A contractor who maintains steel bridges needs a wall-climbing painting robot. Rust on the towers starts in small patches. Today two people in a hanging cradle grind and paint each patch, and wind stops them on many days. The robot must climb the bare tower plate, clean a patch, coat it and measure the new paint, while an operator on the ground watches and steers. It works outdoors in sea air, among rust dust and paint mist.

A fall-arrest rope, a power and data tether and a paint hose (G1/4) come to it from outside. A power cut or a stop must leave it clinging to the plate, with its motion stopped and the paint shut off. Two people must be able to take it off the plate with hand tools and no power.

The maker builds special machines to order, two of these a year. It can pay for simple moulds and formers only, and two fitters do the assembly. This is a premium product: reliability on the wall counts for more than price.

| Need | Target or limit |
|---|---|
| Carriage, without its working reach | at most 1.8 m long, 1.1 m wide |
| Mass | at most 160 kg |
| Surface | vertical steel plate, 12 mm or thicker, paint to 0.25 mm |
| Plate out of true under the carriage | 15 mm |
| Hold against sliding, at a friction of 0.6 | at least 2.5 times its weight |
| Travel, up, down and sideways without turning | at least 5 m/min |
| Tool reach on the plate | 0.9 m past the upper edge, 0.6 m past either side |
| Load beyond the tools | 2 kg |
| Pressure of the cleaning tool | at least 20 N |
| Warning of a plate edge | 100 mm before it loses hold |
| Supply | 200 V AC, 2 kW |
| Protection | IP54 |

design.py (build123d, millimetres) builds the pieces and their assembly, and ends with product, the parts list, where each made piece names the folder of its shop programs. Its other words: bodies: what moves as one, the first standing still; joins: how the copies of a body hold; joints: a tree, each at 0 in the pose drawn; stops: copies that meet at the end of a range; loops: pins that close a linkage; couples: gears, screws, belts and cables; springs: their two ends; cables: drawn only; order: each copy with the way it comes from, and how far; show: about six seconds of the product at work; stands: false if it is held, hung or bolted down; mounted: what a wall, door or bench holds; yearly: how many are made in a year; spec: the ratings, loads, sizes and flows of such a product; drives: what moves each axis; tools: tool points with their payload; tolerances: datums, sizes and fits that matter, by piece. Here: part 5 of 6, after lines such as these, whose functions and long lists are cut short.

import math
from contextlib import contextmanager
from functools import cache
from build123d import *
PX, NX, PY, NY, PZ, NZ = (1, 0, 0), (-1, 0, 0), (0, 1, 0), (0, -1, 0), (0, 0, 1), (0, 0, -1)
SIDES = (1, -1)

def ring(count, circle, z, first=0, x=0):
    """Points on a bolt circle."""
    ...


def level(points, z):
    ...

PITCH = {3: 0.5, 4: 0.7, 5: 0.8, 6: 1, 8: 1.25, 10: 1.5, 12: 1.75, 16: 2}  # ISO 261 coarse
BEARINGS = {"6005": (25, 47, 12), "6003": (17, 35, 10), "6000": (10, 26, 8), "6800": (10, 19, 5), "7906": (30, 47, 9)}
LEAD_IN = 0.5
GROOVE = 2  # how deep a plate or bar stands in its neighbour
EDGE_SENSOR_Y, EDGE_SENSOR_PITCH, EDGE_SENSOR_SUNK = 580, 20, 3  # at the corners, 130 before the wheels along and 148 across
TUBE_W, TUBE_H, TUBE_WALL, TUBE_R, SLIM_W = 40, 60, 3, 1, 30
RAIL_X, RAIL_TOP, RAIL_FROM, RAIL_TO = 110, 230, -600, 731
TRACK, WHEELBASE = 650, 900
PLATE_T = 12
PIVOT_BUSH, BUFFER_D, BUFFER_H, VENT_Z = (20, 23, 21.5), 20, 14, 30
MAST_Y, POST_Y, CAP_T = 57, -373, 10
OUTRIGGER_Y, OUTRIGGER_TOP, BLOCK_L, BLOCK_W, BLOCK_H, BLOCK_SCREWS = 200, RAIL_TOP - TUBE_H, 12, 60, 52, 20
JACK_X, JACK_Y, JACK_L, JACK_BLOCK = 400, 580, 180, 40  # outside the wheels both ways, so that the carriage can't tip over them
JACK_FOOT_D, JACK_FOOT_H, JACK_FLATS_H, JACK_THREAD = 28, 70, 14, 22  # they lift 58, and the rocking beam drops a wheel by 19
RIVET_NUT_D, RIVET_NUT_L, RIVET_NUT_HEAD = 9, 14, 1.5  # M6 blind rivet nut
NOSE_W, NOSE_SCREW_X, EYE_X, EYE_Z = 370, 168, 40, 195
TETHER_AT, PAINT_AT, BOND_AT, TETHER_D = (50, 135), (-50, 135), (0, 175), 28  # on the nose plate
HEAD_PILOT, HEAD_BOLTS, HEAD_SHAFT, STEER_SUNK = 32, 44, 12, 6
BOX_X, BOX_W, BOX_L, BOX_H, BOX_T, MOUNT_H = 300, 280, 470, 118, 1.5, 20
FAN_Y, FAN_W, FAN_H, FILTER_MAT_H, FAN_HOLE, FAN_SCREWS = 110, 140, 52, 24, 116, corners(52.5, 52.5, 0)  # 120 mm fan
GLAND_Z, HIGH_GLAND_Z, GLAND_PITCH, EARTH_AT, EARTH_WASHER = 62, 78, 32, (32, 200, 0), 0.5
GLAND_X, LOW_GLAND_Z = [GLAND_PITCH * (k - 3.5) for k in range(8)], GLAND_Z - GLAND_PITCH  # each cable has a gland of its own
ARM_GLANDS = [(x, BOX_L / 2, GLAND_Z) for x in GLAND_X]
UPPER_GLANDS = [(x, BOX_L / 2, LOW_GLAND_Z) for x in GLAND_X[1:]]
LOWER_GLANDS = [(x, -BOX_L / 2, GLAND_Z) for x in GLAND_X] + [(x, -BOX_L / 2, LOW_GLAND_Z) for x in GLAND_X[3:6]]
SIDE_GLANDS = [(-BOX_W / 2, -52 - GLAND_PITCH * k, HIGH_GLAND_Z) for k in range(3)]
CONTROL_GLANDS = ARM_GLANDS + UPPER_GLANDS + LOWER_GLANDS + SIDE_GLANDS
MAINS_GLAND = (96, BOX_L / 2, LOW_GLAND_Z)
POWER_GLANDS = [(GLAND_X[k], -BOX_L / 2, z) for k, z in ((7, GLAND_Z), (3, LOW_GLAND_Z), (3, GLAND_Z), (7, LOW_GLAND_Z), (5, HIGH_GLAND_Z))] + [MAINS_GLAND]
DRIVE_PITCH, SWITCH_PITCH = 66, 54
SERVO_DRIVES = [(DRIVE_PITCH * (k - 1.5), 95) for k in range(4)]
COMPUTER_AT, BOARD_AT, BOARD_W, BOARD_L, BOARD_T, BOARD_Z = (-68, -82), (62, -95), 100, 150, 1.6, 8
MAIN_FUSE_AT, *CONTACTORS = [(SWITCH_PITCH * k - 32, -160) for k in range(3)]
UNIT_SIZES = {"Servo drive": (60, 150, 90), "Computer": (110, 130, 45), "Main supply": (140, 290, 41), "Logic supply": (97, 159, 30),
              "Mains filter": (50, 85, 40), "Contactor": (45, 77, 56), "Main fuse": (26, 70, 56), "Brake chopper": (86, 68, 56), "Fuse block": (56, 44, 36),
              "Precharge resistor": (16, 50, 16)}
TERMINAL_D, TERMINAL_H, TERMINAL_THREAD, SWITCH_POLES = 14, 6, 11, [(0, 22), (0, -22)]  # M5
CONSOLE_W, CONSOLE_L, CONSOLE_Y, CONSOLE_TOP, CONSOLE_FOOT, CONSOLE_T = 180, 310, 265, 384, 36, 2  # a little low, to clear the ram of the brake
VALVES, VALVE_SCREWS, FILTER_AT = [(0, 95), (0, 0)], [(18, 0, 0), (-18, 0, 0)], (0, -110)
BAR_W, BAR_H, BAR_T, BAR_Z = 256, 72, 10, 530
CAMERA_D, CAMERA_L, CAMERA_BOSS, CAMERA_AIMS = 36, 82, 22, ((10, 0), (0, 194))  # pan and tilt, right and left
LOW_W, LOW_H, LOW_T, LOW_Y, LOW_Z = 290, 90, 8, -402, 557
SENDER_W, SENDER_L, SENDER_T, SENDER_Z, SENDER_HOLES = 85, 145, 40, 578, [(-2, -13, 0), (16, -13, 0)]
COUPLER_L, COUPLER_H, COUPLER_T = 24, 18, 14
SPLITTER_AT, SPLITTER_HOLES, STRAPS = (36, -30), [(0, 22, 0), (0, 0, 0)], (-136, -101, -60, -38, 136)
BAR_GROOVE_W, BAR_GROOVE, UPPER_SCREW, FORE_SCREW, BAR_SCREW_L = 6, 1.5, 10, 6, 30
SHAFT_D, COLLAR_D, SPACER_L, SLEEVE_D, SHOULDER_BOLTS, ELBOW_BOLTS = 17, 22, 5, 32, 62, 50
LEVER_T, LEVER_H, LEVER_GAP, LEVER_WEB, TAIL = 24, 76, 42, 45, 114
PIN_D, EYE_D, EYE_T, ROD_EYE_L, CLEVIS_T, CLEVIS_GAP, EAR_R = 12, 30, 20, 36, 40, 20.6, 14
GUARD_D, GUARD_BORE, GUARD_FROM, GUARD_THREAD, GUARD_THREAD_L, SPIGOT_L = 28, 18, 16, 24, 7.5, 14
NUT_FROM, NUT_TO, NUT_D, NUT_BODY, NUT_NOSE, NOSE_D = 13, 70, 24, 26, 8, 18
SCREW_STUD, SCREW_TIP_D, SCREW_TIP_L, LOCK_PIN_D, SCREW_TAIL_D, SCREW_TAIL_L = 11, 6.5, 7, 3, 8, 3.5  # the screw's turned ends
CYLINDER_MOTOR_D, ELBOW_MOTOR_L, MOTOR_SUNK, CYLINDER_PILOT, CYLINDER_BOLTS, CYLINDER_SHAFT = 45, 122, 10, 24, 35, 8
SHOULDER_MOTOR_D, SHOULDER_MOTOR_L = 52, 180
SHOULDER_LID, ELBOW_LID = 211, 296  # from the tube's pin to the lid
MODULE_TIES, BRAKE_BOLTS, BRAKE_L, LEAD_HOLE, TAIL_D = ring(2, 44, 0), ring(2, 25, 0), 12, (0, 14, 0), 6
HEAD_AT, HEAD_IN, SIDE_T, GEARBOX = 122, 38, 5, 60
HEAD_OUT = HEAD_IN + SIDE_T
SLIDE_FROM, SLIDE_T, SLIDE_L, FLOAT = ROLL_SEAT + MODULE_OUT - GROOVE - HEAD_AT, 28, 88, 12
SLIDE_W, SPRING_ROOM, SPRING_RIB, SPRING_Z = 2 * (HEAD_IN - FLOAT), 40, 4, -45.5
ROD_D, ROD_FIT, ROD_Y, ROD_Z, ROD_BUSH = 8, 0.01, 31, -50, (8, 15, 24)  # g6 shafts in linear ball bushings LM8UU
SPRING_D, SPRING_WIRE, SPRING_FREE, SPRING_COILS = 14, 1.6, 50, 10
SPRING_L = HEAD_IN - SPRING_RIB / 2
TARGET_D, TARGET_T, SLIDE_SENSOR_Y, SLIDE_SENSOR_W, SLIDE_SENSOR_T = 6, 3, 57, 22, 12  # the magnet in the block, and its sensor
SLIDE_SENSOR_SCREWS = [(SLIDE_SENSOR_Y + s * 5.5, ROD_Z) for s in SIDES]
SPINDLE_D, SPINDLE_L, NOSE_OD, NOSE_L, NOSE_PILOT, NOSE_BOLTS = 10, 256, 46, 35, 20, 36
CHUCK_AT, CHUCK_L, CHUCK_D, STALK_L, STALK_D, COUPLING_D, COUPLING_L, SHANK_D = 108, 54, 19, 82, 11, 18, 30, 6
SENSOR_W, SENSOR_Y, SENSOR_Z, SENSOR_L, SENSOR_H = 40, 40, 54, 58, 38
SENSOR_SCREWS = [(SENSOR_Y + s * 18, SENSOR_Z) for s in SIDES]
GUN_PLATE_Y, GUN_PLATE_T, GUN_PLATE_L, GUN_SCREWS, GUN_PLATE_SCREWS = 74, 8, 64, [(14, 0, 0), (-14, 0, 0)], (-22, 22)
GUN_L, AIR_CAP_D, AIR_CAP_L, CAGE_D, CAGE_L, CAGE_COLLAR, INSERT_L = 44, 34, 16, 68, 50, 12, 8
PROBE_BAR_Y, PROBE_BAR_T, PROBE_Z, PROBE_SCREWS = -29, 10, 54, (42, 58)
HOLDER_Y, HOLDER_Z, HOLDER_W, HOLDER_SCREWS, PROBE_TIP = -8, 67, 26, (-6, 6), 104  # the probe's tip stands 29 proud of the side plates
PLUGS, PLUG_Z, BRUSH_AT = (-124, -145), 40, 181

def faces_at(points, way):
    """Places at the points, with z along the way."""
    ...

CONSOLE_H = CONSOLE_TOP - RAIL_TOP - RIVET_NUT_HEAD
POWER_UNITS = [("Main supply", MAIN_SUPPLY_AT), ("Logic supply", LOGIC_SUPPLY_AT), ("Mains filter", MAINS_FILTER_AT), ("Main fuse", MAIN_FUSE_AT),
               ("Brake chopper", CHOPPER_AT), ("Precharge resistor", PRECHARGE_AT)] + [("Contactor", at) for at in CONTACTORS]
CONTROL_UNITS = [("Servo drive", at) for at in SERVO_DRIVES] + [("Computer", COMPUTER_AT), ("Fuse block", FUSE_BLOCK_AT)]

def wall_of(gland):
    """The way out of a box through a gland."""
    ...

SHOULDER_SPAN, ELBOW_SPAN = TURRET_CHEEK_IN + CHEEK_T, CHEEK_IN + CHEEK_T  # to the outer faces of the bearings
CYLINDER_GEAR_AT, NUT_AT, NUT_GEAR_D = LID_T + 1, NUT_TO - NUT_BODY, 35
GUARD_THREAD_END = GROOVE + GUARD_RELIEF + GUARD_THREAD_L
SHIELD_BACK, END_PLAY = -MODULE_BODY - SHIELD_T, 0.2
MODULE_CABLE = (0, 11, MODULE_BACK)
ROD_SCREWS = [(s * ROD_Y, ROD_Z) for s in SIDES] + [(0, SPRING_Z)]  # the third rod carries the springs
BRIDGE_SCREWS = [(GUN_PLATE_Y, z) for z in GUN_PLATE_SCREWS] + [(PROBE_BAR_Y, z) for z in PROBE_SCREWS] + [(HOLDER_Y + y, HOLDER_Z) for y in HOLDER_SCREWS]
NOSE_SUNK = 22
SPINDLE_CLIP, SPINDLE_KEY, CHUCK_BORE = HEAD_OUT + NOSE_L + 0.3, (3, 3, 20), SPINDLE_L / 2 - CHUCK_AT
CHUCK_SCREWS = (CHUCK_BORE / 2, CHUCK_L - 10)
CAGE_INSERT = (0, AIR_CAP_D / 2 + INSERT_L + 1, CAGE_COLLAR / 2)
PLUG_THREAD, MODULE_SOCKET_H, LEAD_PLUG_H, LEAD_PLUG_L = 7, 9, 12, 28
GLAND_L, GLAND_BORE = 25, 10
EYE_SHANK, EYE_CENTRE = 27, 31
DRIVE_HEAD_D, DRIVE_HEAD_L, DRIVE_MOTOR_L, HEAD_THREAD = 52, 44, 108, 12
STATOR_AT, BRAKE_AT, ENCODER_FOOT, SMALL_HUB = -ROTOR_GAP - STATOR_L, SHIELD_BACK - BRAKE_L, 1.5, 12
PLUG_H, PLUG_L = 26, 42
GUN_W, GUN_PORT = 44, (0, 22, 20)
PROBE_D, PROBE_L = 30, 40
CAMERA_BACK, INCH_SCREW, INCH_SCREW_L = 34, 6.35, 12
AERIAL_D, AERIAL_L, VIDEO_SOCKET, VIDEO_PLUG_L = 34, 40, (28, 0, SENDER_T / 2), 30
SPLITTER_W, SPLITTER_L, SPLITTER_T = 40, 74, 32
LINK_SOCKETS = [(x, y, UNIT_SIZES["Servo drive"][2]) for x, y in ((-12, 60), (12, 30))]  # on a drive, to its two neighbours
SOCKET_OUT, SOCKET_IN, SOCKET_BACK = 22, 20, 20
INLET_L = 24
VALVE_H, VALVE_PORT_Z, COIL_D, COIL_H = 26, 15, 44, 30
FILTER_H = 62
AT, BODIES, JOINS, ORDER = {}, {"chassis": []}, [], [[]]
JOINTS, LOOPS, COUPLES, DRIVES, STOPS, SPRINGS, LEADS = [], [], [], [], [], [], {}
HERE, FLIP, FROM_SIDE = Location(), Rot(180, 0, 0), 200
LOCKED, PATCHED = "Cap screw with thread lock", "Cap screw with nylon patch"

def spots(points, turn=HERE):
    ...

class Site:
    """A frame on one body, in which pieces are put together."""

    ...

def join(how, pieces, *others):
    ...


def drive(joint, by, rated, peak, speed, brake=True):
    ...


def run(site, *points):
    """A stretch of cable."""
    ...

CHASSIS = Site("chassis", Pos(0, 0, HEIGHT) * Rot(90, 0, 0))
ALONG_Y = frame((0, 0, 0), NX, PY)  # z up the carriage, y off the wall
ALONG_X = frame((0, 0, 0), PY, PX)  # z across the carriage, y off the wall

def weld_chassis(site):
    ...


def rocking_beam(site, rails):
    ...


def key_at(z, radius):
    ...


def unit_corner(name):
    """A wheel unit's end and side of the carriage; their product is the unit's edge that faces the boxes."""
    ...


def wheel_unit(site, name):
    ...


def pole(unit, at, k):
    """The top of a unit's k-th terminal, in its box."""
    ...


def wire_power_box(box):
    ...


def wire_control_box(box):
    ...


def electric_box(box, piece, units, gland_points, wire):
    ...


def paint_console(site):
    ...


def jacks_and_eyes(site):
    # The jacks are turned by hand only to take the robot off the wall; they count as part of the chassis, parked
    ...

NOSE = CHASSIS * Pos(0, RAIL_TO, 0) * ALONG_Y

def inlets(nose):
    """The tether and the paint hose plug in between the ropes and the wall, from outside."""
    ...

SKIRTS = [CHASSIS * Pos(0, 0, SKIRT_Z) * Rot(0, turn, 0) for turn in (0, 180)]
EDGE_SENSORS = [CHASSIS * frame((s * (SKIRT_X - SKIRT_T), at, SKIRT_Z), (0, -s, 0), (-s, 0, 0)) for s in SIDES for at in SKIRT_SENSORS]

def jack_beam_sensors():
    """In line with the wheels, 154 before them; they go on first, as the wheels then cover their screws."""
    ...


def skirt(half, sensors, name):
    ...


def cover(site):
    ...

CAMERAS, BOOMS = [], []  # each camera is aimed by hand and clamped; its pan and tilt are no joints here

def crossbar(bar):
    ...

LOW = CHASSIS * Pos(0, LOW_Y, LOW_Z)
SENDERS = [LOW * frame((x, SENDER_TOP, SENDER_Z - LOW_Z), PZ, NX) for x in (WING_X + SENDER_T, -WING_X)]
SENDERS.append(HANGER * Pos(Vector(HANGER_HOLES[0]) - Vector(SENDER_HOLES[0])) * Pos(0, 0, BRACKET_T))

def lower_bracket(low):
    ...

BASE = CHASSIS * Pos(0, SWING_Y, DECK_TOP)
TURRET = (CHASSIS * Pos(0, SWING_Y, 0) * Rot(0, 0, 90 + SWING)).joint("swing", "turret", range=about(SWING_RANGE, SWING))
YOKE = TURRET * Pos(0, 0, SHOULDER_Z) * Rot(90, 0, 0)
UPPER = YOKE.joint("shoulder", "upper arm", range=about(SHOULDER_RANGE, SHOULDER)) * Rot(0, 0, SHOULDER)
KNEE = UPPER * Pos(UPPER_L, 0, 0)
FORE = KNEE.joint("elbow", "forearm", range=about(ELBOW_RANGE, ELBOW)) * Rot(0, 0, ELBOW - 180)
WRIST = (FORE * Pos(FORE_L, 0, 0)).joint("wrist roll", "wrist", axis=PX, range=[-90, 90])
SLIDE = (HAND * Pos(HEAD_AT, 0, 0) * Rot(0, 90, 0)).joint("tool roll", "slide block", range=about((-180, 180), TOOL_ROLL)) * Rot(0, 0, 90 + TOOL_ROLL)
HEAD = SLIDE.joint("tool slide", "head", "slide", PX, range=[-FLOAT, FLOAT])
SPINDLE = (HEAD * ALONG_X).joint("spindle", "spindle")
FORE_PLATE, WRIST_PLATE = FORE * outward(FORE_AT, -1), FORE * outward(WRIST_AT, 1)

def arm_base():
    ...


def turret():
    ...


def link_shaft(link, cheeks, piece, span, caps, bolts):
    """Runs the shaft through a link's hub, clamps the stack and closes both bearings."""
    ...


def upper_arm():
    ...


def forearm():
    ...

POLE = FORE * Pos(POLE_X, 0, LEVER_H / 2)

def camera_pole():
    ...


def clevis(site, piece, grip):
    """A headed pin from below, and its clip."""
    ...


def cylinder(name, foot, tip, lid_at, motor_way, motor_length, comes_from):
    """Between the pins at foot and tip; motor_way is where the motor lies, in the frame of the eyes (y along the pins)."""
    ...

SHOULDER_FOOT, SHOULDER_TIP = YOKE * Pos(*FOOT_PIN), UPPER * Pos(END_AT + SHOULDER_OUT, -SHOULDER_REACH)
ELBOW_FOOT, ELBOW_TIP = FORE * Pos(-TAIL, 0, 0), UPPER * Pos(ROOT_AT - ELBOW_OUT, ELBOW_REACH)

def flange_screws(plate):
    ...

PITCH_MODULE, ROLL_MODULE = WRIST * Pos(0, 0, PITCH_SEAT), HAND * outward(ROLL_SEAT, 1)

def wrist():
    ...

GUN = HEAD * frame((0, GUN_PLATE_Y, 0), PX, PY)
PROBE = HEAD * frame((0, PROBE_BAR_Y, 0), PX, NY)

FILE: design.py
def tool_head(seat):
    across = HEAD * ALONG_X  # z along the spindle, x to the gun
    with seat.group("slide block"):
        slide = seat.put("Slide block")
        for s in SIDES:
            ends = faces_at([(s * (SLIDE_W / 2 - LEAD_IN - ROD_BUSH[2]), i * ROD_Y, ROD_Z) for i in SIDES], (s, 0, 0))
            join("glue", SLIDE.put_all("Ball bushing", ends, (s, 0, 0), 30), slide)
        join("glue", SLIDE.put("Slide magnet", PY, 10, Pos(0, SLIDE_L / 2 - TARGET_T, ROD_Z) * ALONG_Y), slide)
    flange_screws(seat)
    across.put_all("Guide rod", spots([(*at, 0) for at in ROD_SCREWS]), NZ, 70)
    for s in SIDES:
        inner, outer = [(s * x, 0, SPRING_Z) for x in (SPRING_RIB / 2, HEAD_IN)]
        spring = HEAD.put("Float spring", (s, 0, 0), 40, faces_at([inner], (s, 0, 0))[0])
        SPRINGS.append({"copy": spring, "from": [SLIDE.body, SLIDE.point(inner)], "to": [HEAD.body, HEAD.point(outer)]})
    plates = []
    for s in SIDES:
        way, outer = (0, 0, s), lambda points: [(x, y, s * HEAD_OUT) for x, y in points]
        if s < 0:
            across.put("Sensor spacer", NZ, 30, Pos(0, 0, -HEAD_IN))
        plate = across * Pos(0, 0, s * (HEAD_IN + SIDE_T / 2) - SIDE_T / 2)
        plates.append(plate.put_from_side("Side plate", s * (SPRING_FREE - SPRING_L), HEAD.way()))
        across.screws(4, 12, outer(ROD_SCREWS), way)
        if s > 0:
            motor = HEAD.unit([("Spindle motor", HEAD.body), ("Spindle quill", SPINDLE.body, ALONG_X)], PZ, 110)
            with GUN.group("spray gun"):
                GUN.put("Gun plate")
                GUN.put("Spray gun", at=Pos(0, 0, GUN_PLATE_T / 2))
                GUN.screws(5, 16, level(GUN_SCREWS, -GUN_PLATE_T / 2), NZ)
                nozzle = GUN * Pos(0, 0, GUN_PLATE_T / 2 + GUN_L)
                with nozzle.group("nozzle guard"):
                    join("press", nozzle.put("Nozzle guard"), nozzle.put("Insert M4x8", PY, 10, faces_at([CAGE_INSERT], PY)[0]))
                nozzle.screws(4, INSERT_L, [Vector(CAGE_INSERT) - Vector(PY)], PY, "Set screw")
            with HEAD.group("probe amplifier"):
                PROBE.put("Probe bar")
                PROBE.put("Probe amplifier", at=Pos(0, PROBE_Z, PROBE_BAR_T / 2))
            with HEAD.group("probe holder"):
                HEAD.put("Probe holder", at=Pos(0, HOLDER_Y, HOLDER_Z))
                HEAD.put("Thickness probe", at=Pos(0, HOLDER_Y, HOLDER_Z + PROBE_BAR_T / 2))
            across.put("Sensor spacer", PY, 50, Pos(0, 0, SENSOR_W / 2))
            across.put("Distance sensor", PY, 50)
            across.put("Slide sensor", NY, 20)
        across.screws(4, 12, outer(BRIDGE_SCREWS + SLIDE_SENSOR_SCREWS), way)
        across.screws(4, 35, outer(SENSOR_SCREWS), way)
        nose = across * (HERE if s > 0 else FLIP) * Pos(0, 0, HEAD_OUT)
        plates.append(nose.put("Spindle housing"))
        nose.screws(3, 25, ring(4, NOSE_BOLTS, NOSE_L - NOSE_SUNK, 45))
        STOPS.append({"joint": "tool slide", "at": -s * FLOAT, "between": [plates[-2], slide]})
    with SPINDLE.group("spindle", PZ, 210):
        shaft = SPINDLE.put("Spindle")
        join("press", SPINDLE.put("Spindle key", PX, 10, key_at(0, SPINDLE_D / 2 - 1.8)), shaft)
    for side, housing, piece in zip((HERE, FLIP), plates[1::2], ("Brush chuck", "Pad stalk")):
        end = SPINDLE * side
        outer, inner = (across * side * Pos(0, 0, HEAD_OUT + NOSE_L - BEARINGS["6000"][2])).bearing("6000", SPINDLE.body, PZ, 65)
        join("press", outer, housing)
        join("glue", inner, shaft)
        end.put("Clip 8", NX, 30, Pos(0, 0, SPINDLE_CLIP + 0.025))
        end.put(piece, at=Pos(0, 0, CHUCK_AT))
        end.screws(4, 5, [(0.4 * SPINDLE_D + 5, 0, CHUCK_AT + CHUCK_SCREWS[0])], PX, "Set screw")
    (SPINDLE * Pos(0, 0, BRUSH_AT)).unit([("Brush cup", SPINDLE.body), ("Brush wire", SPINDLE.body)])
    SPINDLE.screws(4, 6, [(SHANK_D / 2 + 6, 0, CHUCK_AT + CHUCK_SCREWS[1])], PX, "Set screw")
    (SPINDLE * FLIP).put("Sanding pad", PZ, 15, Pos(0, 0, CHUCK_AT + STALK_L))
    HEAD.put_all("Motor plug", spots([(0, y, PLUG_Z) for y in PLUGS]), PZ, 10)
    drive("spindle", motor, 0.6, 1.5, 18000, False)


# ---------------------------------------------------------------- order of assembly
RAILS = weld_chassis(CHASSIS)
BEAM = rocking_beam(CHASSIS * Pos(0, -WHEELBASE / 2, 0), RAILS)
jack_beam_sensors()
UNITS = {f"{end} {side}": wheel_unit(carrier * Rot(0, 0, turn) * Pos(-TRACK / 2, 0, 0), f"{end} {side}")
         for end, carrier in (("upper", CHASSIS * Pos(0, WHEELBASE / 2, 0)), ("lower", BEAM)) for side, turn in (("left", 0), ("right", 180))}
POWER, CONTROL = (CHASSIS * Pos(s * BOX_X, 0, OUTRIGGER_TOP + RIVET_NUT_HEAD + MOUNT_H) for s in (-1, 1))
electric_box(POWER, "Power box", POWER_UNITS, POWER_GLANDS, wire_power_box)
electric_box(CONTROL, "Control box", CONTROL_UNITS, CONTROL_GLANDS, wire_control_box)
CONSOLE = CHASSIS * Pos(0, CONSOLE_Y, RAIL_TOP + RIVET_NUT_HEAD)
paint_console(CONSOLE)
jacks_and_eyes(CHASSIS)
inlets(NOSE)
skirt(SKIRTS[0], EDGE_SENSORS[:4], "right skirt")
skirt(SKIRTS[1], EDGE_SENSORS[4:], "left skirt")
arm_base()
turret()
cover(CHASSIS)
crossbar(CHASSIS * Pos(0, MAST_Y, BAR_Z))
lower_bracket(LOW)
upper_arm()
link_shaft(UPPER, YOKE, "Shoulder shaft", SHOULDER_SPAN, ("Shoulder cap", "Encoder housing"), SHOULDER_BOLTS)
SHOULDER_MOTOR, by = cylinder("shoulder", SHOULDER_FOOT, SHOULDER_TIP, SHOULDER_LID, NY, SHOULDER_MOTOR_L, PX)
# The ratings of both cylinders hold at their shortest lever, 70 at the shoulder and 48 at the elbow.
drive("shoulder", by, 190, 330, 30)
clevis(SHOULDER_FOOT, "Clevis pin", CLEVIS_T)
clevis(SHOULDER_TIP, "Clevis pin", CLEVIS_T)
forearm()
link_shaft(FORE, KNEE, "Elbow shaft", ELBOW_SPAN, ("Elbow cap", "Elbow cap"), ELBOW_BOLTS)
ELBOW_MOTOR, by = cylinder("elbow", ELBOW_FOOT, ELBOW_TIP, ELBOW_LID, NX, ELBOW_MOTOR_L, NX)
drive("elbow", by, 85, 180, 30)
ELBOW_FOOT.put_all("Eye spacer", spots([(0, 0, CLEVIS_GAP / 2), (0, 0, -LEVER_GAP / 2)]), NX)
clevis(ELBOW_FOOT, "Lever pin", LEVER_H)
clevis(ELBOW_TIP, "Clevis pin", CLEVIS_T)
camera_pole()
tool_head(wrist())

# ---------------------------------------------------------------- cables
def headings(path):
    legs = [(b[1] - a[1]).normalized() for a, b in zip(path, path[1:])]
    return [(a + b).normalized() for a, b in zip(legs[:1] + legs, legs + legs[-1:])]


def strand(path, k, spread=6):
    """One of the cables that are tied round a path: the middle one, or the k-th of eight."""
    side, points = Vector(1, 2, 3), []
    for (body, at), way in zip(path, headings(path)):
        side = (side - way * side.dot(way)).normalized()
        points.append((body, at + side.rotate(Axis((0, 0, 0), way), 45 * k) * (spread if k else 0)))
    return points


def coil(site, centre, wide, high, start, turns, rise=5, sense=1):
    """Spare cable, tied in an oval coil."""
    angles = [math.radians(start + sense * 60 * k) for k in range(round(6 * turns) + 1)]
    return run(site, *[Vector(centre) + Vector(wide * math.cos(a), high * math.sin(a), rise * k / 6) for k, a in enumerate(angles)])


def cable(d, path, finish="black rubber"):
    return {"d": d, "finish": finish, "through": [[body, [round(v, 1) for v in at], [round(v, 3) for v in way]] for (body, at), way in zip(path, headings(path))]}


def out_of(box, gland, terminal):
    """From a terminal in a box, straight through a gland."""
    return run(box, *terminal, *[Vector(gland) + Vector(wall_of(gland)) * along for along in (-20, -9, GLAND_L + 1, GLAND_L + 16)])


DRIVE_TOP, DRIVE_FOOT = (SERVO_DRIVES[0][1] + s * UNIT_SIZES["Servo drive"][1] / 2 for s in SIDES)


def from_drive(number, gland):
    """From an end of that servo drive, and out through a gland."""
    (x, y, z), middle = gland, SERVO_DRIVES[number - 1][0]
    start = (min(max(x, middle - 24), middle + 24), DRIVE_TOP, z) if y > 0 else (middle + (x - 64) / 2.2, DRIVE_FOOT, z)
    return out_of(CONTROL, gland, [start])


def over_drives(gland, start, lane):
    """From the board, over the servo drives and their links, and out at the upper end."""
    return out_of(CONTROL, gland, [*start, (lane, 10, 107), (lane, 80, 112), (lane, 160, 106), ((lane + gland[0]) / 2, 190, 84)])


def board_terminal(x, y):
    """The mouth of a terminal on the interface board."""
    return BOARD_AT[0] + x, BOARD_AT[1] + y, BOARD_Z + 5


def wheel_leads(name, drives, glands):
    """To a wheel unit's steering motor and to its socket, and from there down through its ring to the drive motor."""
    end, side = unit_corner(name)
    leads = [cable(7, LEADS[f"{name} motor"])]
    for n, (number, gland, joint) in enumerate(zip(drives, glands, ("steering", "wheel"))):
        y = end * (322 + 10 * n)
        way = from_drive(number, gland)
        if side > 0 and n:
            way += run(CONTROL, (gland[0], end * 304, gland[2] + 26)) + run(CHASSIS, (TRACK / 2, end * 322, 318))
        else:
            way += run(CHASSIS, (BOX_X + gland[0] - 20, y - end * 12, 285 + 14 * n))
        if side < 0 and end < 0:
            way += run(CHASSIS, (170, y, 330), (60, y - 5, 330), *[(-20, y - 30, 375), (-50, -418, 402)] * (not n), *[(-120, y - 5, 320)] * n)
        elif side < 0:
            way += run(CHASSIS, (190, 385 + 12 * n, 345), (110, 428 + 6 * n, 385 - 8 * n), (0, 436 - 6 * n, 398 - 22 * n), *[(-110, 428, 378)] * n, *[(-38, 446, 400)] * (not n))
        elif not n:
            way += run(CHASSIS, (200, end * 385, 362), (130, end * 440, 398), (80, end * 450, 402))
        if side < 0 and n:
            way += run(UNITS[name], (110, -112 * end, 345), (36, -134 * end, 340))
        leads.append(cable(7, way + LEADS[f"{name} {joint}"]))
    return leads


def edge_leads(glands, end, insides):
    """To the edge sensors at one end, three on a lead with a moulded splitter; the left lead passes under the rails."""
    across = run(CHASSIS, (BOX_X + glands[0][0] - 30, end * 296, 195), (150, end * 290, 158), (-150, end * 290, 158), (-340, end * 292, 185))
    leads = []
    for gland, inside, way, s, side in zip(glands, insides, (across, []), (-1, 1), ("left", "right")):
        at = lambda *points: run(CHASSIS, *[(s * x, end * y, z) for x, y, z in points])
        splitter = at((446, 378, 205), (450, 402, 205))
        leads += [cable(4, out_of(CONTROL, gland, inside) + way + at((440, 330, 205)) + splitter[:1]), cable(9, splitter, "black plastic"),
                  cable(4, splitter[1:] + at((458, 450, 205), (454, 555, 200)) + LEADS[f"{side} skirt {end * EDGE_SENSOR_Y}"]),
                  cable(4, splitter[1:] + at((454, 425, 200)) + LEADS[f"{side} skirt {end * WHEELBASE // 2}"]),
                  cable(4, splitter[1:] + at((452, 470, 212), (452, 520, 216), (436, 598, 214), (398, 636, 208), (346, 640, 199)) + LEADS[f"{side} beam {end}"])]
    return leads


def between_boxes(d, start, out, inlet, end, y, z, finish="black rubber"):
    """From a stretch in the power box, over the rails, to one in the control box; both are given from their terminals."""
    over = run(CHASSIS, (out[0] - BOX_X + 40, y, (z + out[2] + OUTRIGGER_TOP + MOUNT_H) / 2 + 4), (-110, y, z), (120, y, z), (BOX_X + inlet[0] - 40, y, z))
    return cable(d, start + out_of(POWER, out, []) + over + (end + out_of(CONTROL, inlet, []))[::-1], finish)


def arch(site, a, b, way):
    """Half a circle from a to b, which leaves and arrives along the way."""
    middle, half = (Vector(a) + Vector(b)) / 2, (Vector(b) - Vector(a)) / 2
    return run(site, *[middle - half * x + Vector(way) * half.length * y for x, y, _ in ring(12, 2, 0)[:7]])


def jumper(d, box, a, b, finish="black rubber"):
    """A loop of wire between two terminals that face the lid."""
    return cable(d, run(box, a) + arch(box, *level([a, b], max(a[2], b[2]) + 8), PZ) + run(box, b), finish)


def drive_link(number):
    """The plugged loop from one drive to the next."""
    (x, y), (left, right) = SERVO_DRIVES[number - 1], LINK_SOCKETS
    ends = [(x + dx, y + right[1] - LEAD_PLUG_L - 5, BOX_T + right[2] + LEAD_PLUG_H) for dx in (right[0], DRIVE_PITCH + left[0])]
    return cable(6, LEADS[f"drive {number} right"][-1:] + arch(CONTROL, *ends, NY) + LEADS[f"drive {number + 1} left"])


def to_stop(x):
    """Down and back into one of the terminals at the board's upper end."""
    return [(50 + x, -50, 44), (62 + x, -8, 36), (62 + x, -1, 22), (62 + x, -10, 13), board_terminal(x, 73)]


def module_wires(seat):
    """Inside a module: to the stator, the brake and the encoder."""
    x, y, z = MODULE_CABLE
    return [cable(2.5, run(seat, (x, y + 1, z + 3), (x, LEAD_HOLE[1], BRAKE_AT), (x, LEAD_HOLE[1], SHIELD_BACK), (x, LEAD_HOLE[1], STATOR_AT))),
            cable(1.2, run(seat, (x + 2, y, z + 3), (x + 5, y + 1.5, BRAKE_AT), (x + 7, y, BRAKE_AT + 5))),
            cable(1.2, run(seat, (x - 1, y - 1, z + 3), (x - 1, y - 4, BRAKE_AT - 9)))]


# The loom of the arm is fixed only at the ends of its loops, which are longer than the most that their ends part:
# swing 565 for 355, shoulder 310 for 230, elbow 480 for 415. Each wrist module's lead has a loop of its own.
# The head's leads and hose are long enough to wind round the wrist with both rolls at their ends.
IN_SLOT = run(CHASSIS, (185, 318, 290), (135, 335, 345), (118, 365, 410), (70, 408, 425), (-30, 412, 425), (-110, 440, 410), (-135, 520, 412))
SWING_LOOP = run(CHASSIS, (-190, 570, 385), (-232, 645, 378), (-215, 715, 405), (-178, 725, 462), (-195, 660, 505), (-215, 590, 485)) + run(YOKE, (150, -18, -82))
SHOULDER_LOOP = run(YOKE, (92, 45, -112), (30, 72, -128)) + run(UPPER, (75, 50, -105))
UP_THE_ARM = run(UPPER, (135, 0, -62), (190, 0, -12), (300, 0, 12))
OVER_ELBOW = run(UPPER, (345, 0, 60), (385, 0, 88), (470, 12, 96), (545, 14, 102)) + run(FORE, (50, 8, 96), (115, 0, 76))
ALONG_FOREARM = run(FORE, (175, 0, 57), (300, 0, 55), (392, 0, 42))
WRIST_LOOP = run(FORE, (430, 0, -15), (450, 0, -76), (420, 25, -151), (392, 52, -232), (366, 140, -302), (416, 206, -330))
TO_HEAD = run(HEAD, (-50, -272, 90), (-62, -175, 25))
STAGES = [IN_SLOT, SWING_LOOP, SHOULDER_LOOP, UP_THE_ARM, OVER_ELBOW, ALONG_FOREARM, WRIST_LOOP, TO_HEAD]


def up_the_arm(k, last):
    """The k-th strand of the loom, to the end of one of its stages."""
    return strand(sum(STAGES, []), k)[:sum(map(len, STAGES[:STAGES.index(last) + 1]))]

def head_lead(y):
    """From the loom's end, round the wrist's side of the spindle motor, into one of its plugs."""
    top = PLUG_Z + PLUG_H
    return run(HEAD, (-42, y - 8, -22), (4, y, -44), (58, y, -14), (84, y, 38), (PLUG_L + 20, y, top - 2), (PLUG_L, y, top))


def camera_lead(foot, straight=22):
    return run(foot, (-CAMERA_BACK - straight, 0, CAMERA_BOSS), (-CAMERA_BACK, 0, CAMERA_BOSS))


def along_boom(blade, s, slack):
    """From the loop under a camera, back along its boom."""
    points = [(425, 95, 10), (392, 122, -4), (352, 88, -14), (338, 32, -18), *slack, (110, 22, -14)]
    return run(blade, *[(x, -s * y, z) for x, y, z in points])


def sender_top(sender, x=0):
    return run(sender, (x, 25, SENDER_T / 2), (x, 0, SENDER_T / 2))


def video_lead(sender):
    return run(sender, *[Vector(VIDEO_SOCKET) + Vector(PY) * (VIDEO_PLUG_L + y) for y in (16, 0)])


TOP = CONSOLE * Pos(0, 0, CONSOLE_H)
SPLITTER = LOW * Pos(*SPLITTER_AT, LOW_T + SPLITTER_T / 2)
DOWN_THE_COVER = run(CHASSIS, (138, 100, 505), (141, 30, 512), (148, -40, 545), (153, -110, 555), (160, -195, 555), (152, -300, 555))
BOOM_HANK = [(280, 30, -14), (234, 58, -14), (212, 56, -14), (204, 40, -15), (218, 24, -17), (254, 6, -20), (274, 10, -20), (274, 30, -21), (236, 48, -22),
             (205, 34, -22), (170, 24, -18)]
DOWN_RIGHT_BOOM = along_boom(BOOMS[0], 1, BOOM_HANK) + coil(BOOMS[0], (62, -45, -14), 34, 30, 90, 2.5, -5) + strand(DOWN_THE_COVER, 2, 7)[3:5]
VALVE_COIL, FEED_COIL = coil(CHASSIS, (-3, 263, 474), 34, 92, 60, 3, 7), coil(CHASSIS, (100, 318, 478), 60, 62, 120, 2.5, 10)
DOWN_THE_POLE = run(POLE, (-92, 90, 378), (-85, 45, 360), (-30, 22, 335), (8, 19, 300), (22, 12, 240), (21, 0, 170), (26, -6, 110), (42, -14, 62))
FROM_THE_POLE = (DOWN_THE_POLE + up_the_arm(8, OVER_ELBOW)[3:-3][::-1] + run(CHASSIS, (118, 372, 440), (134, 310, 458), (138, 240, 486), (140, 165, 502))
                 + strand(DOWN_THE_COVER, 6, 6.5) + run(CHASSIS, (106, -330, 558)))
COUPLER = LOW * Pos(0, (LOW_H + COUPLER_H) / 2, LOW_T / 2)
BAR_TOP = run(CHASSIS, (95, 107, 532), (0, 104, 537), (-110, 104, 535))
COMPUTER_TOP, FUSES_TOP, FILTER_TOP, LOGIC_TOP, SWITCH_TOP, PRECHARGE_TOP = (
    BOX_T + UNIT_SIZES[unit][2] for unit in ("Computer", "Fuse block", "Mains filter", "Logic supply", "Contactor", "Precharge resistor"))
CROSSBAR_FEED = (out_of(CONTROL, SIDE_GLANDS[1], [(-69, -172, FUSES_TOP), (-69, -170, 62), (-69, -140, 92), (-84, -98, 86)])
                 + run(CHASSIS, (84, -70, 286), (70, 0, 335), (104, 90, 400), (132, 155, 452), (128, 145, 505)) + BAR_TOP
                 + run(BOOMS[1], (20, -28, -14), (120, -4, -16), (250, 4, -16), (300, 38, -24), (368, 98, -10)) + camera_lead(CAMERAS[1], 34))
HEAD_SPLIT, COIL_SPLIT, STOP_SPLIT = (126, -130, 50), (-14, -165, 52), (-104, -116, 78)  # in the control box, where a lead's cores leave its sheath
LOGIC_SPLIT, SAFE_SPLIT = (-15, -203, 31), (124, -40, 42)
CONTACTOR_SPLIT = (48, -196, HIGH_GLAND_Z)  # in the power box
SWITCHED, UNSWITCHED = (pole("Contactor", CONTACTORS[1], k) - Vector(PZ) * 2.5 for k in (0, 1))  # light leads plug on beside these terminals
TO_FAN = [(0, -148, 116), (0, -154, 134), (0, -FAN_Y - FAN_HOLE / 2, 141)]
TETHER_BACK = PLATE_T - SOCKET_IN - SOCKET_BACK
SPINDLE_BOX = (0, PLUGS[0] + 14, PLUG_Z - 4)
EARTH_CORE, PLUS_CORE, HOSE, ROPE_WIRE = "#7fa01e rubber", "red rubber", "#8d8a80 plastic", "steel"
ROPE = [(-11, 900, 178), (-12, 995, 176), (-13, 1050, 174), (-15, 1230, 170), (-21, 1600, 165)]
LID_STRAP = [(32, 196, 4), (32, 188, 22), (32, 186, 70), (10, 186, 102), (-70, 184, 104), (-86, 198, 105), (-70, 212, 106), (0, 206, 110), (28, 198, 116)]

# Supply rails
#   200 V AC 16 A: tether socket - mains filter and fuse - both supplies. The 30 mA earth-leakage breaker is at the tether's ground end,
#     where it guards the tether too and can be reset and tested. Earth goes to the nose plate, the paint inlet and the power box's stud,
#     and by a core of 6 mm2 to the drives and the control box; each lid has a strap.
#   48 V 42 A: main supply - 50 A fuse - two contactors in series - four servo drives, each axis 15 A, 45 A at peak.
#     Plus and minus are single cores of 10 mm2, good for 60 A, with ring lugs; copper strips join fuse and contactors, and the drives.
#     The first contactor charges the drives with 1 A through the 47 ohm resistor across the second, which closes a second later.
#     The brake chopper lies on the drives' side and takes up to 200 W; driving down the wall gives back 100 W, and lowering the arm 90 W.
#     Drive 1: shoulder 200 W, elbow 100 W, upper left wheel 100 W and its steering 50 W.
#     Drive 2: three wrist motors of 45 W, upper right steering.   Drive 3: swing 600 W, spindle 200 W, upper right wheel.
#     Drive 4: both lower wheels and their steering.
#     Plugged loops from drive to drive pass on earth, logic supply, brake supply, both torque-off channels and the bus.
#     One hybrid cable to each motor holds its phases, encoder and 24 V brake; the shoulder's also serves the joint encoder.
#   24 V 8.8 A, of which 8.5 A are drawn: logic supply - the power box's fan, and the fuse block: 7.5 A interface board, 3 A computer,
#     2 A the drives' logic, which stays on through a stop, 2 A cameras and transmitters, 1 A the control box's fan.
#     Each camera's video goes to a transmitter of its own.
#     The interface board reads the twelve edge sensors, three on a lead, and the head's distance sensor, thickness probe and slide sensor (4 to 20 mA, in the
#     gun's lead). Its safe rail, behind both stop relays, feeds the two valves, the gun (1 A) and the drives' brake outputs (3.2 A).
#     It also holds open the drives' dynamic-brake relays; when it drops, they slow the spindle, which has no brake, through resistors.
#     A drive lifts each of its brakes by itself, and only while that motor holds; so the wheels stay braked while the arm works.
#   Stop: the button is on the operator's panel. Its two channels come up the tether with the Ethernet link (4 + 4 of the 12 signal poles).
#     Each feeds the coils of one contactor and one relay, and one torque-off input of every drive, so that either, with no software, takes
#     off torque and the 48 V, applies all brakes and shuts valves and gun. The board reads both channels, both relays' contacts and the
#     contactors' mirror contacts in series. It drops the coils on a lost link, and starts again only on a reset with all four found open.
CABLES = [
    cable(9, run(NOSE, *[(TETHER_AT[0] + 5, TETHER_AT[1], TETHER_BACK - z) for z in (0, 25)])
          + run(CHASSIS, (-60, 630, 168), (-66, 570, 190), (-68, 470, 180), (-90, 415, 155), (-135, 385, 152), (-182, 362, 180), (-202, 320, 212))
          + out_of(POWER, MAINS_GLAND, [(MAINS_GLAND[0], 182.5, LOW_GLAND_Z)])[::-1]),
    cable(7, run(NOSE, *[(TETHER_AT[0] - 6, TETHER_AT[1], TETHER_BACK - z) for z in (0, 25)])
          + run(CHASSIS, (-46, 630, 168), (-48, 570, 190), (-45, 450, 185), (-40, 250, 180), (-30, 57, 176), (-10, -50, 185), (30, -100, 238), (85, -116, 267))
          + out_of(CONTROL, SIDE_GLANDS[2], [STOP_SPLIT])[::-1]),
    cable(4, run(CONTROL, STOP_SPLIT, (-96, -118, 68), (-96, -120, COMPUTER_TOP))),
    *[cable(3, run(CONTROL, STOP_SPLIT, (-40, -112, 78), (x / 2, -90, 56), *to_stop(x - 3.5))) for x in (0, 26)],
    cable(2.5, run(NOSE, (39, 138, -20), (18, 160, -16), (3, 173, -3)), EARTH_CORE),
    cable(2.5, run(NOSE, (-3, 173, -3), (-20, 160, -12), (-39, 142, -4)), EARTH_CORE),
    cable(2.5, run(POWER, (92, 200, 30), (70, 200, 26), (48, 200, 12), (36, 200, 4)), EARTH_CORE),
    cable(2.5, run(CONTROL, (36, 200, 4), (42, 188, 10), (44, DRIVE_TOP, 14)), EARTH_CORE),
    *[cable(2.5, run(box, *LID_STRAP), EARTH_CORE) for box in (POWER, CONTROL)],
    cable(6, run(POWER, (69, 120, 25), (12, 120, 25))),
    jumper(6, POWER, (94, 116, FILTER_TOP), (94, 56, LOGIC_TOP)),
    # 48 V
    cable(8, LEADS["supply plus"][::-1] + run(POWER, (-66, -130, 66)) + LEADS["fuse"], PLUS_CORE),
    between_boxes(8, LEADS["contactor"][::-1] + run(POWER, (111, -190, 65)), POWER_GLANDS[0], LOWER_GLANDS[0],
                  LEADS["drives plus"][::-1] + run(CONTROL, (-114, -4, 90), (-113, -44, 64), (-112, -100, GLAND_Z)), -302, 254, PLUS_CORE),
    between_boxes(8, LEADS["supply minus"][::-1] + run(POWER, (-10, -125, 49), (-10, -180, 33)), POWER_GLANDS[1], LOWER_GLANDS[1],
                  LEADS["drives minus"][::-1] + run(CONTROL, (-84, -24, 90), (-83, -60, 64), (-81, -110, GLAND_Z)), -312, 254),
    between_boxes(6, run(POWER, (29, 198, 5), (21, 180, 22), (19, 120, 48), (2, 20, 64), (-6, -130, 78), (-12, -175, 72)), POWER_GLANDS[2], LOWER_GLANDS[2],
                  run(CONTROL, (-48, DRIVE_FOOT, GLAND_Z)), -322, 254, EARTH_CORE),
    cable(4, run(POWER, SWITCHED + Vector(PY) * TERMINAL_D / 2, (74, -118, 64), (50, -108, 80), (0, -125, 92), (-70, -158, 94), (-100, -168, 76), (-100, -168, SWITCH_TOP)), PLUS_CORE),
    cable(4, run(POWER, (-19, -57, 46), (-32, -59, 50), (-52, -80, 74), (-92, -122, 88), (-104, -140, 72), (-104, -140, SWITCH_TOP))),
    cable(2.5, run(POWER, SWITCHED + Vector(PX) * TERMINAL_D / 2, (100, -132, 61), (122, -112, 48), (127, -106, PRECHARGE_TOP)), PLUS_CORE),
    cable(2.5, run(POWER, UNSWITCHED + Vector(PX) * TERMINAL_D / 2, (99, -181, 60), (122, -160, 44), (127, -144, PRECHARGE_TOP)), PLUS_CORE),
    # 24 V, coils, mirror contacts and bus
    between_boxes(8, run(POWER, (108, -81.5, 22), (108, -110, 24)), POWER_GLANDS[3], LOWER_GLANDS[8], run(CONTROL, LOGIC_SPLIT), -312, 242),
    *[cable(3.5, run(CONTROL, LOGIC_SPLIT, (-9, y - 5, 37)) + arch(CONTROL, (-5, y, 54), (-31, y - 6, 54), PZ) + run(CONTROL, (-31, y - 6, FUSES_TOP)), finish)
      for y, finish in ((-178, PLUS_CORE), (-183, "black rubber"))],
    between_boxes(6, run(POWER, CONTACTOR_SPLIT), POWER_GLANDS[4], LOWER_GLANDS[3], run(CONTROL, COIL_SPLIT), -300, 242),
    *[cable(3, run(POWER, CONTACTOR_SPLIT, (x + s * 21, -176, 79), (x + s * 15, y, 68), (x + s * 15, y, SWITCH_TOP))) for (x, y), s in zip(CONTACTORS, SIDES)],
    *[cable(3, run(CONTROL, COIL_SPLIT, (x / 2 + 6, -130, 54), *to_stop(x + 3.5))) for x in (0, 26)],
    cable(3, run(CONTROL, COIL_SPLIT, (-4, -130, 52), *to_stop(-20))),
    jumper(5, CONTROL, (-58, -170, FUSES_TOP), (-58, -130, COMPUTER_TOP)),
    cable(5, run(CONTROL, (-30, -172, FUSES_TOP), (-29, -164, 54), (-22, -120, 60), (-8, -72, 54), (-6, -50, 40), (-2, -43, 20), board_terminal(-48, 52))),
    cable(5, run(CONTROL, (-72, -198, FUSES_TOP), (-72, -196, 72), (-86, -160, 98), (-98, -60, 102), (-99, 20, 106), (-100, 70, 106)) + LEADS["drive 1 left"]),
    *[drive_link(number) for number in (1, 2, 3)],
    cable(6, LEADS["drive 4 right"][::-1] + run(CONTROL, (100, 45, 107), (100, 10, 102), (114, -22, 76), SAFE_SPLIT)),
    *[cable(3, run(CONTROL, SAFE_SPLIT, (128, y / 2 - 70, 26), (121, y - 95, 14), board_terminal(48, y))) for y in (36, 20)],
    cable(3, run(CONTROL, (-38, -200, FUSES_TOP), (-37, -196, 75), (-15, -160, 98), *TO_FAN)),
    cable(3, run(POWER, (50, -55, LOGIC_TOP), (48, -58, 70), (25, -90, 98), (5, -130, 104), *TO_FAN)),
    cable(4, run(CONTROL, (-36, -80, COMPUTER_TOP), (-36, -80, 56), (-19, -87, 72), (-3, -94, 54), (-3, -95, 28), (9, -95, 13), board_terminal(-48, 0))),
    cable(5, run(CONTROL, (-32, -40, COMPUTER_TOP), (-32, -40, 54), (-32, -18, 76), (-32, DRIVE_FOOT, 76))),
    # Carriage
    *wheel_leads("upper left", (1, 1), UPPER_GLANDS[0:2]), *wheel_leads("upper right", (2, 3), UPPER_GLANDS[2:4]),
    *wheel_leads("lower left", (4, 4), LOWER_GLANDS[4:6]), *wheel_leads("lower right", (4, 4), LOWER_GLANDS[6:8]),
    *edge_leads(UPPER_GLANDS[5:], 1, [[board_terminal(-48, y), (2, y - 92, 16), (-4, y - 76, 27), (0, -20, z - 1), (0, 15, z), (0, 168, z), (0, 176, z), (18, 192, z - 1), (x, 194, 40)]
                                      for y, z, x in ((-22, 45, 62), (-33, 50, 94))]),
    *edge_leads(LOWER_GLANDS[9:], -1, [[board_terminal(-48, -43), (0, -142, 15), (-6, -162, 19), (4, -190, 26)],
                                       [board_terminal(-48, -54), (2, -155, 15), (3, -173, 17), (20, -186, 22), (42, -196, 28)]]),
    cable(9, from_drive(3, UPPER_GLANDS[4]) + run(CHASSIS, (330, 312, 190), (200, 322, 150), (60, 390, 150), (6, 470, 192)) + LEADS["swing"]),
    # Arm
    cable(7, from_drive(1, ARM_GLANDS[0]) + up_the_arm(1, SWING_LOOP)[:-1] + run(YOKE, (178, -40, -105), (158, -52, -136), (124, -52, -124)) + LEADS["shoulder"]),
    cable(4, run(SHOULDER_MOTOR, (SHOULDER_MOTOR_D / 2 - 1.5, 0, 12 - SHOULDER_MOTOR_L), (50, 0, 14 - SHOULDER_MOTOR_L)) + run(YOKE, (136, -10, -152), (130, 0, -208), (94, 2, -230))
          + LEADS["shoulder encoder"]),
    cable(7, from_drive(1, ARM_GLANDS[1]) + up_the_arm(2, SHOULDER_LOOP) + run(UPPER, (130, 75, -70))
          + run(ELBOW_MOTOR, (-45, 42, 50), (6, 50, 22), (48, 48, -18), (72, 30, -70), (72, 8, -118)) + LEADS["elbow"]),
    cable(5, from_drive(2, ARM_GLANDS[2]) + up_the_arm(3, ALONG_FOREARM)[:-1] + run(FORE, (405, 6, 64), (452, 3, 78)) + LEADS["wrist roll"]),
    cable(5, from_drive(2, ARM_GLANDS[3]) + up_the_arm(4, WRIST_LOOP)[:-2] + run(FORE, (450, 55, -250)) + run(WRIST, (-120, 112, -215), (-45, 118, -168), (-6, 88, -149)) + LEADS["wrist pitch"]),
    cable(5, from_drive(2, ARM_GLANDS[4]) + up_the_arm(5, ALONG_FOREARM)[:-1] + run(FORE, (420, -12, 66), (520, -30, 78)) + run(WRIST, (-50, -62, 92), (0, -58, 88)) + LEADS["tool roll"]),
    *module_wires(WRIST_PLATE), *module_wires(PITCH_MODULE), *module_wires(ROLL_MODULE),
    *[cable(6, start + up_the_arm(k, TO_HEAD) + head_lead(y))
      for k, start, y in zip((6, 7), (from_drive(3, ARM_GLANDS[5]), over_drives(ARM_GLANDS[6], [HEAD_SPLIT, (122, -100, 80), (84, -45, 96)], 66)), PLUGS)],
    *[cable(3, run(CONTROL, board_terminal(48, y), (122, y - 95, 18), (127, y / 2 - 113, 34), HEAD_SPLIT)) for y in (-37, -54)],
    cable(4, run(HEAD, SPINDLE_BOX, (0, -92, 50), (0, PROBE_BAR_Y - PROBE_BAR_T / 2 - PROBE_L, PROBE_Z))),
    cable(4, run(HEAD, (0, PROBE_BAR_Y + PROBE_BAR_T / 2, PROBE_Z), (0, HOLDER_Y - 6, PROBE_Z))),
    cable(4, run(HEAD, (12, PLUGS[0] + 14, PLUG_Z - 4), (24, -80, 68), (24, -30, 80), (18, 8, 86), (12, 26, SENSOR_Z + SENSOR_H / 2))),
    cable(3, run(HEAD, (-16, PLUGS[0] + 14, PLUG_Z - 4), (-52, -70, 47), (-62, 0, 44), (-60, 66, 6), (-46, 90, -30), (-26, 84, ROD_Z), (-22, SLIDE_SENSOR_Y + SLIDE_SENSOR_W / 2, ROD_Z))),
    cable(4, run(HEAD, (-12, PLUGS[0] + 14, PLUG_Z - 4), (-48, -70, 50), (-58, 0, 48), (-56, 70, 30), (-42, 100, 10), (-GUN_W / 2, 102, 8))),
    # Paint hoses, G1/4 at each end: inlet - filter - two valves in series - gun; and the valves' lead
    cable(10, run(NOSE, *[(*PAINT_AT, PLATE_T - INLET_L - 10 - z) for z in (0, 25)]) + run(CHASSIS, (56, 630, 170), (62, 570, 195), (64, 480, 205), (50, 330, 215), (22, 210, 240))
          + run(TOP, *[(*FILTER_AT, -CONSOLE_T - FILTER_H - z) for z in (28, 0)]), HOSE),
    cable(7, run(TOP, (*FILTER_AT, 12), (0, -104, 38), (0, -80, 46), (0, -50, 24), (0, -22, VALVE_PORT_Z)), HOSE),
    cable(7, run(TOP, (0, 22, VALVE_PORT_Z), (0, 73, VALVE_PORT_Z)), HOSE),
    cable(7, run(TOP, (0, 117, VALVE_PORT_Z), (-12, 142, 20)) + up_the_arm(0, TO_HEAD)[5:] + run(HEAD, (-66, -90, 10), (-64, -10, -45), (-60, 70, -70), (-20, 100, -72), (0, 98, -32))),
    cable(5, over_drives(ARM_GLANDS[7], [board_terminal(48, -26), (127, -117, 28), (128, -60, 75)], 126)
          + run(CHASSIS, (380, 308, 290), (200, 305, 330), (125, 290, 385), (90, 290, 455)) + VALVE_COIL
          + run(TOP, (-34, 122, 80), (-48, 104, 52), (-COIL_D / 2, 95, 42))),
    cable(5, run(TOP, (-COIL_D / 2, 88, 40), (-42, 65, 40), (-42, 22, 40), (-COIL_D / 2, 5, 40))),
    # Cameras and transmitters
    cable(9, out_of(CONTROL, SIDE_GLANDS[0], [(-59, -188, FUSES_TOP), (-59, -184, 66), (-58, -140, 92), (-74, -72, 82)])
          + run(CHASSIS, (92, -34, 280), (92, 30, 318), (116, 180, 365), (124, 260, 385), (116, 338, 418), (70, 385, 462))
          + FEED_COIL[1:] + run(CHASSIS, (160, 235, 512), (150, 160, 505)) + strand(DOWN_THE_COVER, 0)
          + run(CHASSIS, (110, -338, 566), (50, -345, 585)) + run(SPLITTER, (0, SPLITTER_L / 2, 0))),
    cable(4, camera_lead(CAMERAS[0])[::-1] + DOWN_RIGHT_BOOM + run(CHASSIS, (180, -305, 592)) + video_lead(SENDERS[0])),
    cable(3, camera_lead(CAMERAS[0])[::-1] + strand(DOWN_RIGHT_BOOM, 3, 3.5) + run(CHASSIS, (140, -310, 564), (100, -346, 574), (46, -358, 588)) + run(SPLITTER, (-4, SPLITTER_L / 2, 6))),
    cable(4, camera_lead(CAMERAS[1])[::-1] + along_boom(BOOMS[1], -1, [(260, 24, -14), (205, 48, -14), (178, 34, -14)])
          + coil(BOOMS[1], (70, 36, -14), 26, 26, 270, 1.35, -5, -1)
          + run(CHASSIS, (-176, -50, 556), (-180, -280, 580)) + video_lead(SENDERS[1])),
    cable(4, run(SPLITTER, (10, SPLITTER_L / 2, 0), (40, 85, -5)) + run(CHASSIS, (176, -352, 618), (236, -392, 600), (258, -490, 600), (235, -530, 600), (205, -532, 600))),
    cable(3, run(SPLITTER, (6, SPLITTER_L / 2, 8), (-4, 60, 12)) + run(CHASSIS, (-10, -352, 596), (-44, -376, 586), (-48, -440, 586)) + sender_top(SENDERS[2], -30)),
    cable(4, run(SPLITTER, (-10, SPLITTER_L / 2, 0), (-45, 95, -8)) + run(CHASSIS, (-133, -335, 580), (-215, -350, 615), (-250, -420, 590), (-235, -470, 585), (-205, -475, 585))),
    cable(4, camera_lead(CAMERAS[2])[::-1] + FROM_THE_POLE + run(COUPLER, (50, 10, 0), (26, 0, 0), (COUPLER_L / 2, 0, 0))),
    cable(4, run(COUPLER, (-COUPLER_L / 2, 0, 0), (-22, 0, 0), (-38, -3, 20)) + run(CHASSIS, (-24, -380, 598), (2, -420, 596), (11, -466, 590)) + video_lead(SENDERS[2])[1:]),
    cable(3, camera_lead(CAMERAS[2])[::-1] + strand(FROM_THE_POLE, 4, 3.5) + run(CHASSIS, (76, -352, 578))
          + run(SPLITTER, (30, 20, 4), (26, -60, 6), (22, -108, 8), (26, -123, 8), (42, -125, 9), (49, -110, 10), (38, -64, 13), (29, -50, 15), (14, -52, 16),
                (12, -68, 16), (26, -100, 14), (23, -116, 6), (8, -117, 0), (1, -100, -2), (0, -52, 0), (0, -SPLITTER_L / 2, 0))),
    cable(8, CROSSBAR_FEED),
    # Fall-arrest rope, of steel wire within the arm's reach: a sling from both eyes, and a steel link between two sleeves
    *[cable(9, run(CHASSIS, (s * EYE_X, RAIL_TO + PLATE_T + EYE_CENTRE + 32, EYE_Z), (s * 22 - 6, 850, EYE_Z - 8), ROPE[0]), ROPE_WIRE) for s in SIDES],
    *[cable(d, run(CHASSIS, a, b), finish) for a, b, (d, finish) in zip(ROPE, ROPE[1:], ((14, "black rubber"), (12, "steel"), (12, "black rubber"), (9, ROPE_WIRE)))],
]


def cable_ties(d, path, places):
    """White ties round a bundle of that diameter, at some of the points of its path."""
    ways = headings(path)
    for k in places:
        site = Site(path[k][0], Location(Plane(path[k][1], z_dir=ways[k])))
        turn = ring(8, d + 2, 0)
        CABLES.append(cable(2, run(site, *turn, turn[0]), "white plastic"))


cable_ties(19, ALONG_FOREARM + WRIST_LOOP + TO_HEAD, (5, 6, 7, 8))
cable_ties(8, CROSSBAR_FEED, (-10, -9, -8))
cable_ties(18, DOWN_THE_COVER, (2, 3, 4, 5))
cable_ties(20, VALVE_COIL, (6, 8, 11))
cable_ties(28, FEED_COIL, (8, 10, 11))


# ---------------------------------------------------------------- list of pieces
ALU, STRONG_ALU, SHEET_ALU = "aluminium 6061-T6", "aluminium 7075-T6", "aluminium 5052-H32"
STAINLESS, GEAR_STEEL = "stainless steel 303", "alloy steel 42CrMo4"
BRIGHT, PALE, DARK, BLACK = "aluminium", "#a59d84 anodised aluminium", "#34332f anodised aluminium", "#1b1b1b anodised aluminium"
MADE = [
    (ALU, "black paint", "Rail, Tie, Upper beam, Rocking beam, Outrigger, Jack beam, Mast, Lower post, Cover post, Mast cap, Post cap, Post head, Beam pad, Deck, "
                         "Nose plate, Outrigger block, Jack block, Pivot lug, Locking lug, Pivot boss"),
    (ALU, BRIGHT, "Nose spacer, Wheel flange, Axle spacer, Gear spacer, Cover tab, Round plate, Crossbar, Lower bracket, Shoulder sleeve, Module shield, Jack foot"),
    (ALU, PALE, "Upper bar, Link plate, Forearm plate, Wrist plate, Root cheek, Elbow cheek, Notched cheek, Shoulder lug, Elbow lug, Elbow lever, Elbow drum, "
                "Shoulder cap, Encoder housing, Pole, Pole head, Cylinder lid, Cylinder case, Shoulder tube, Elbow tube, Tube eye, Wrist base, "
                "Wrist cheek, Tool cheek, Tool mount, Slide block, Side plate, Gun plate, Probe bar, Probe holder, Module housing, Eye spacer"),
    (ALU, DARK, "Drive plate, Idle plate, Steering plate, Arm base, Turret plate, Turret cheek, Foot clevis, Swing stop"),
    (ALU, BLACK, "Elbow cap, Forearm cheek, Module cap, Spindle housing"),
    ("aluminium 6063-T6", PALE, "Forearm bar"),
    (ALU, "#cfc49a anodised aluminium", "Pole socket"),
    (STRONG_ALU, DARK, "Steering gear"),
    (SHEET_ALU, BRIGHT, "Slot strip, Boom, Transmitter bracket, Guard back, Scraper, Socket bracket"),
    (SHEET_ALU, "black paint", "Skirt, Camera bracket, Hanger, Power box, Control box, Box lid"),
    (SHEET_ALU, "grey paint", "Console"),
    (STAINLESS, "stainless steel", "Pivot pin, Axle, Axle washer, Shoulder shaft, Elbow shaft, Shaft washer, Bearing spacer, Rod eye, "
                                   "Stop peg, Rotor shaft, Spindle"),
    ("hardened shaft steel", "steel", "Guide rod"),
    ("phosphor bronze", "bronze", "Guide piston"),
    ("copper", "tinned copper", "Bus bar, Bus link"),
    (GEAR_STEEL, "blackened steel", "Wheel gear, Idler gear, Drive pinion, Steering pinion, Nut gear, Motor gear, Pad stalk, Brush chuck, "
                                    "Idler pin, Clevis pin, Lever pin"),
    ("mild steel S235", "zinc steel", "Yoke"),
    ("stainless steel 304", "stainless steel", "Float spring"),
    ("acetal (POM)", "#cfc49a plastic", "Sensor spacer"),
    ("ASA", "#e8c400 plastic", "Cover"),
    ("PA12", "black plastic", "Gear guard"),
    ("PA12", "#d8d4c4 plastic", "Nozzle guard"),
    ("rubber NBR", "black rubber", "Tread, Cover pad, Cylinder bumper, Peg buffer"),
    ("rubber EPDM", "#9c1f14 rubber", "Pole grip"),
    ("foam", "black foam", "Lid gasket"),
    ("FR4", "green plastic", "Interface board"),
]
PIECES = {name: {"folder": name.lower().replace(" ", "_"), "material": material, "finish": finish}
          for material, finish, names in MADE for name in names.split(", ")}


def threads(size, points, way, depth, pitch=None, male=False):
    return [{"male": male, "d": size, "pitch": pitch or PITCH[size], "from": list(p), "to": list(Vector(p) - Vector(way) * depth)} for p in points]


def bought(name, parts, material="steel", finish="steel"):
    """parts: {piece: grams, or (grams, threads)}."""
    for piece, mass in parts.items():
        grams, tapped = mass if isinstance(mass, tuple) else (mass, None)
        PIECES[piece] = {"bought": name, "material": material, "finish": finish, "grams": grams} | ({"threads": tapped} if tapped else {})


PIECES["Cylinder lid"]["threads"] = threads(GUARD_THREAD, [(0, 0, GROOVE)], NZ, GUARD_THREAD_END - GROOVE, 1.5)
PIECES["Jack block"]["threads"] = threads(16, [(0, 0, TUBE_H)], PZ, TUBE_H / 2)
PIECES["Module cap"]["threads"] = threads(8, [MODULE_CABLE], NZ, 3, 1)
PIECES["Nut gear"]["threads"] = threads(NOSE_D, [(0, 0, NUT_AT)], PZ, NUT_NOSE, 1) + threads(4, [(NUT_GEAR_D / 2, 0, NUT_AT + 8)], PX, (NUT_GEAR_D - NUT_D) / 2)
PIECES["Jack foot"]["threads"] = threads(16, [(0, 0, JACK_FOOT_H)], PZ, JACK_THREAD + 3)
for piece, length in (("Shoulder tube", SHOULDER_LID), ("Elbow tube", ELBOW_LID)):
    PIECES[piece]["threads"] = threads(GUARD_THREAD, [(0, 0, length + GUARD_THREAD_END)], PZ, GUARD_THREAD_L, 1.5, True)

STANDARDS = {"Cap screw": "ISO4762", LOCKED: "ISO4762", PATCHED: "ISO4762", "Button screw": "ISO7380", "Set screw": "ISO4026", "Dowel": "ISO2338",
             "Clip": "DIN6799", "Washer": "ISO7089", "Nut": "ISO4032", "Lock nut": "ISO10511", "Insert": "INSERT"}
for piece in AT:
    kind, _, size = piece.rpartition(" ")
    if kind in STANDARDS and piece not in PIECES:
        PIECES[piece] = {"bought": f"{STANDARDS[kind]} {size}"}
    elif piece.startswith("Bearing") and piece.endswith("ring"):
        PIECES[piece] = {"bought": f"BEARING {piece.split()[1]}"}
for piece, name in {"Cross pin": f"ISO2338 5x{GUARD_D}", "Lock pin": f"ISO2338 {LOCK_PIN_D}x{EYE_T}", "Jack bolt": f"ISO4017 M16x{JACK_L}",
                    "Eye nut": "ISO4032 M16", "Slide magnet": f"MAGNET {TARGET_D}x{TARGET_T}",
                    "Gland nut": "ISO4035 M16x1.5", "Earth stud": "STUD M4x12", "Clinch nut": "CLINCH M4",
                    "Standoff": f"STANDOFF M3x{BOARD_Z}", "Cable gland": "GLAND M16", "Beam buffer": f"FOOT {BUFFER_D}x{BUFFER_H}"}.items():
    PIECES[piece] = {"bought": name}
for size in (UPPER_SCREW, FORE_SCREW):
    PIECES[f"{LOCKED} M{size}x{BAR_SCREW_L}"]["bought"] += " 12.9"


def socket_thread(point, way, size=12):
    return threads(size, [point], way, PLUG_THREAD + 1, 1)


def plug_thread(size=12):
    return threads(size, [(0, 0, 0)], PZ, PLUG_THREAD, 1, True)


FACE_THREADS = threads(4, ring(4, HEAD_BOLTS, 0, 45), PZ, HEAD_THREAD)
CYLINDER_THREADS = threads(4, ring(4, CYLINDER_BOLTS, 0, 45), PZ, HEAD_THREAD)
bought("angular contact ball bearing 7906, 30 x 47 x 9", {"Bearing 7906 inner ring": 20, "Bearing 7906 outer ring": 29})
bought("shim ring 41 x 47, picked from 0.1 to 0.5 to preload the pair", {"Bearing shim": 1})
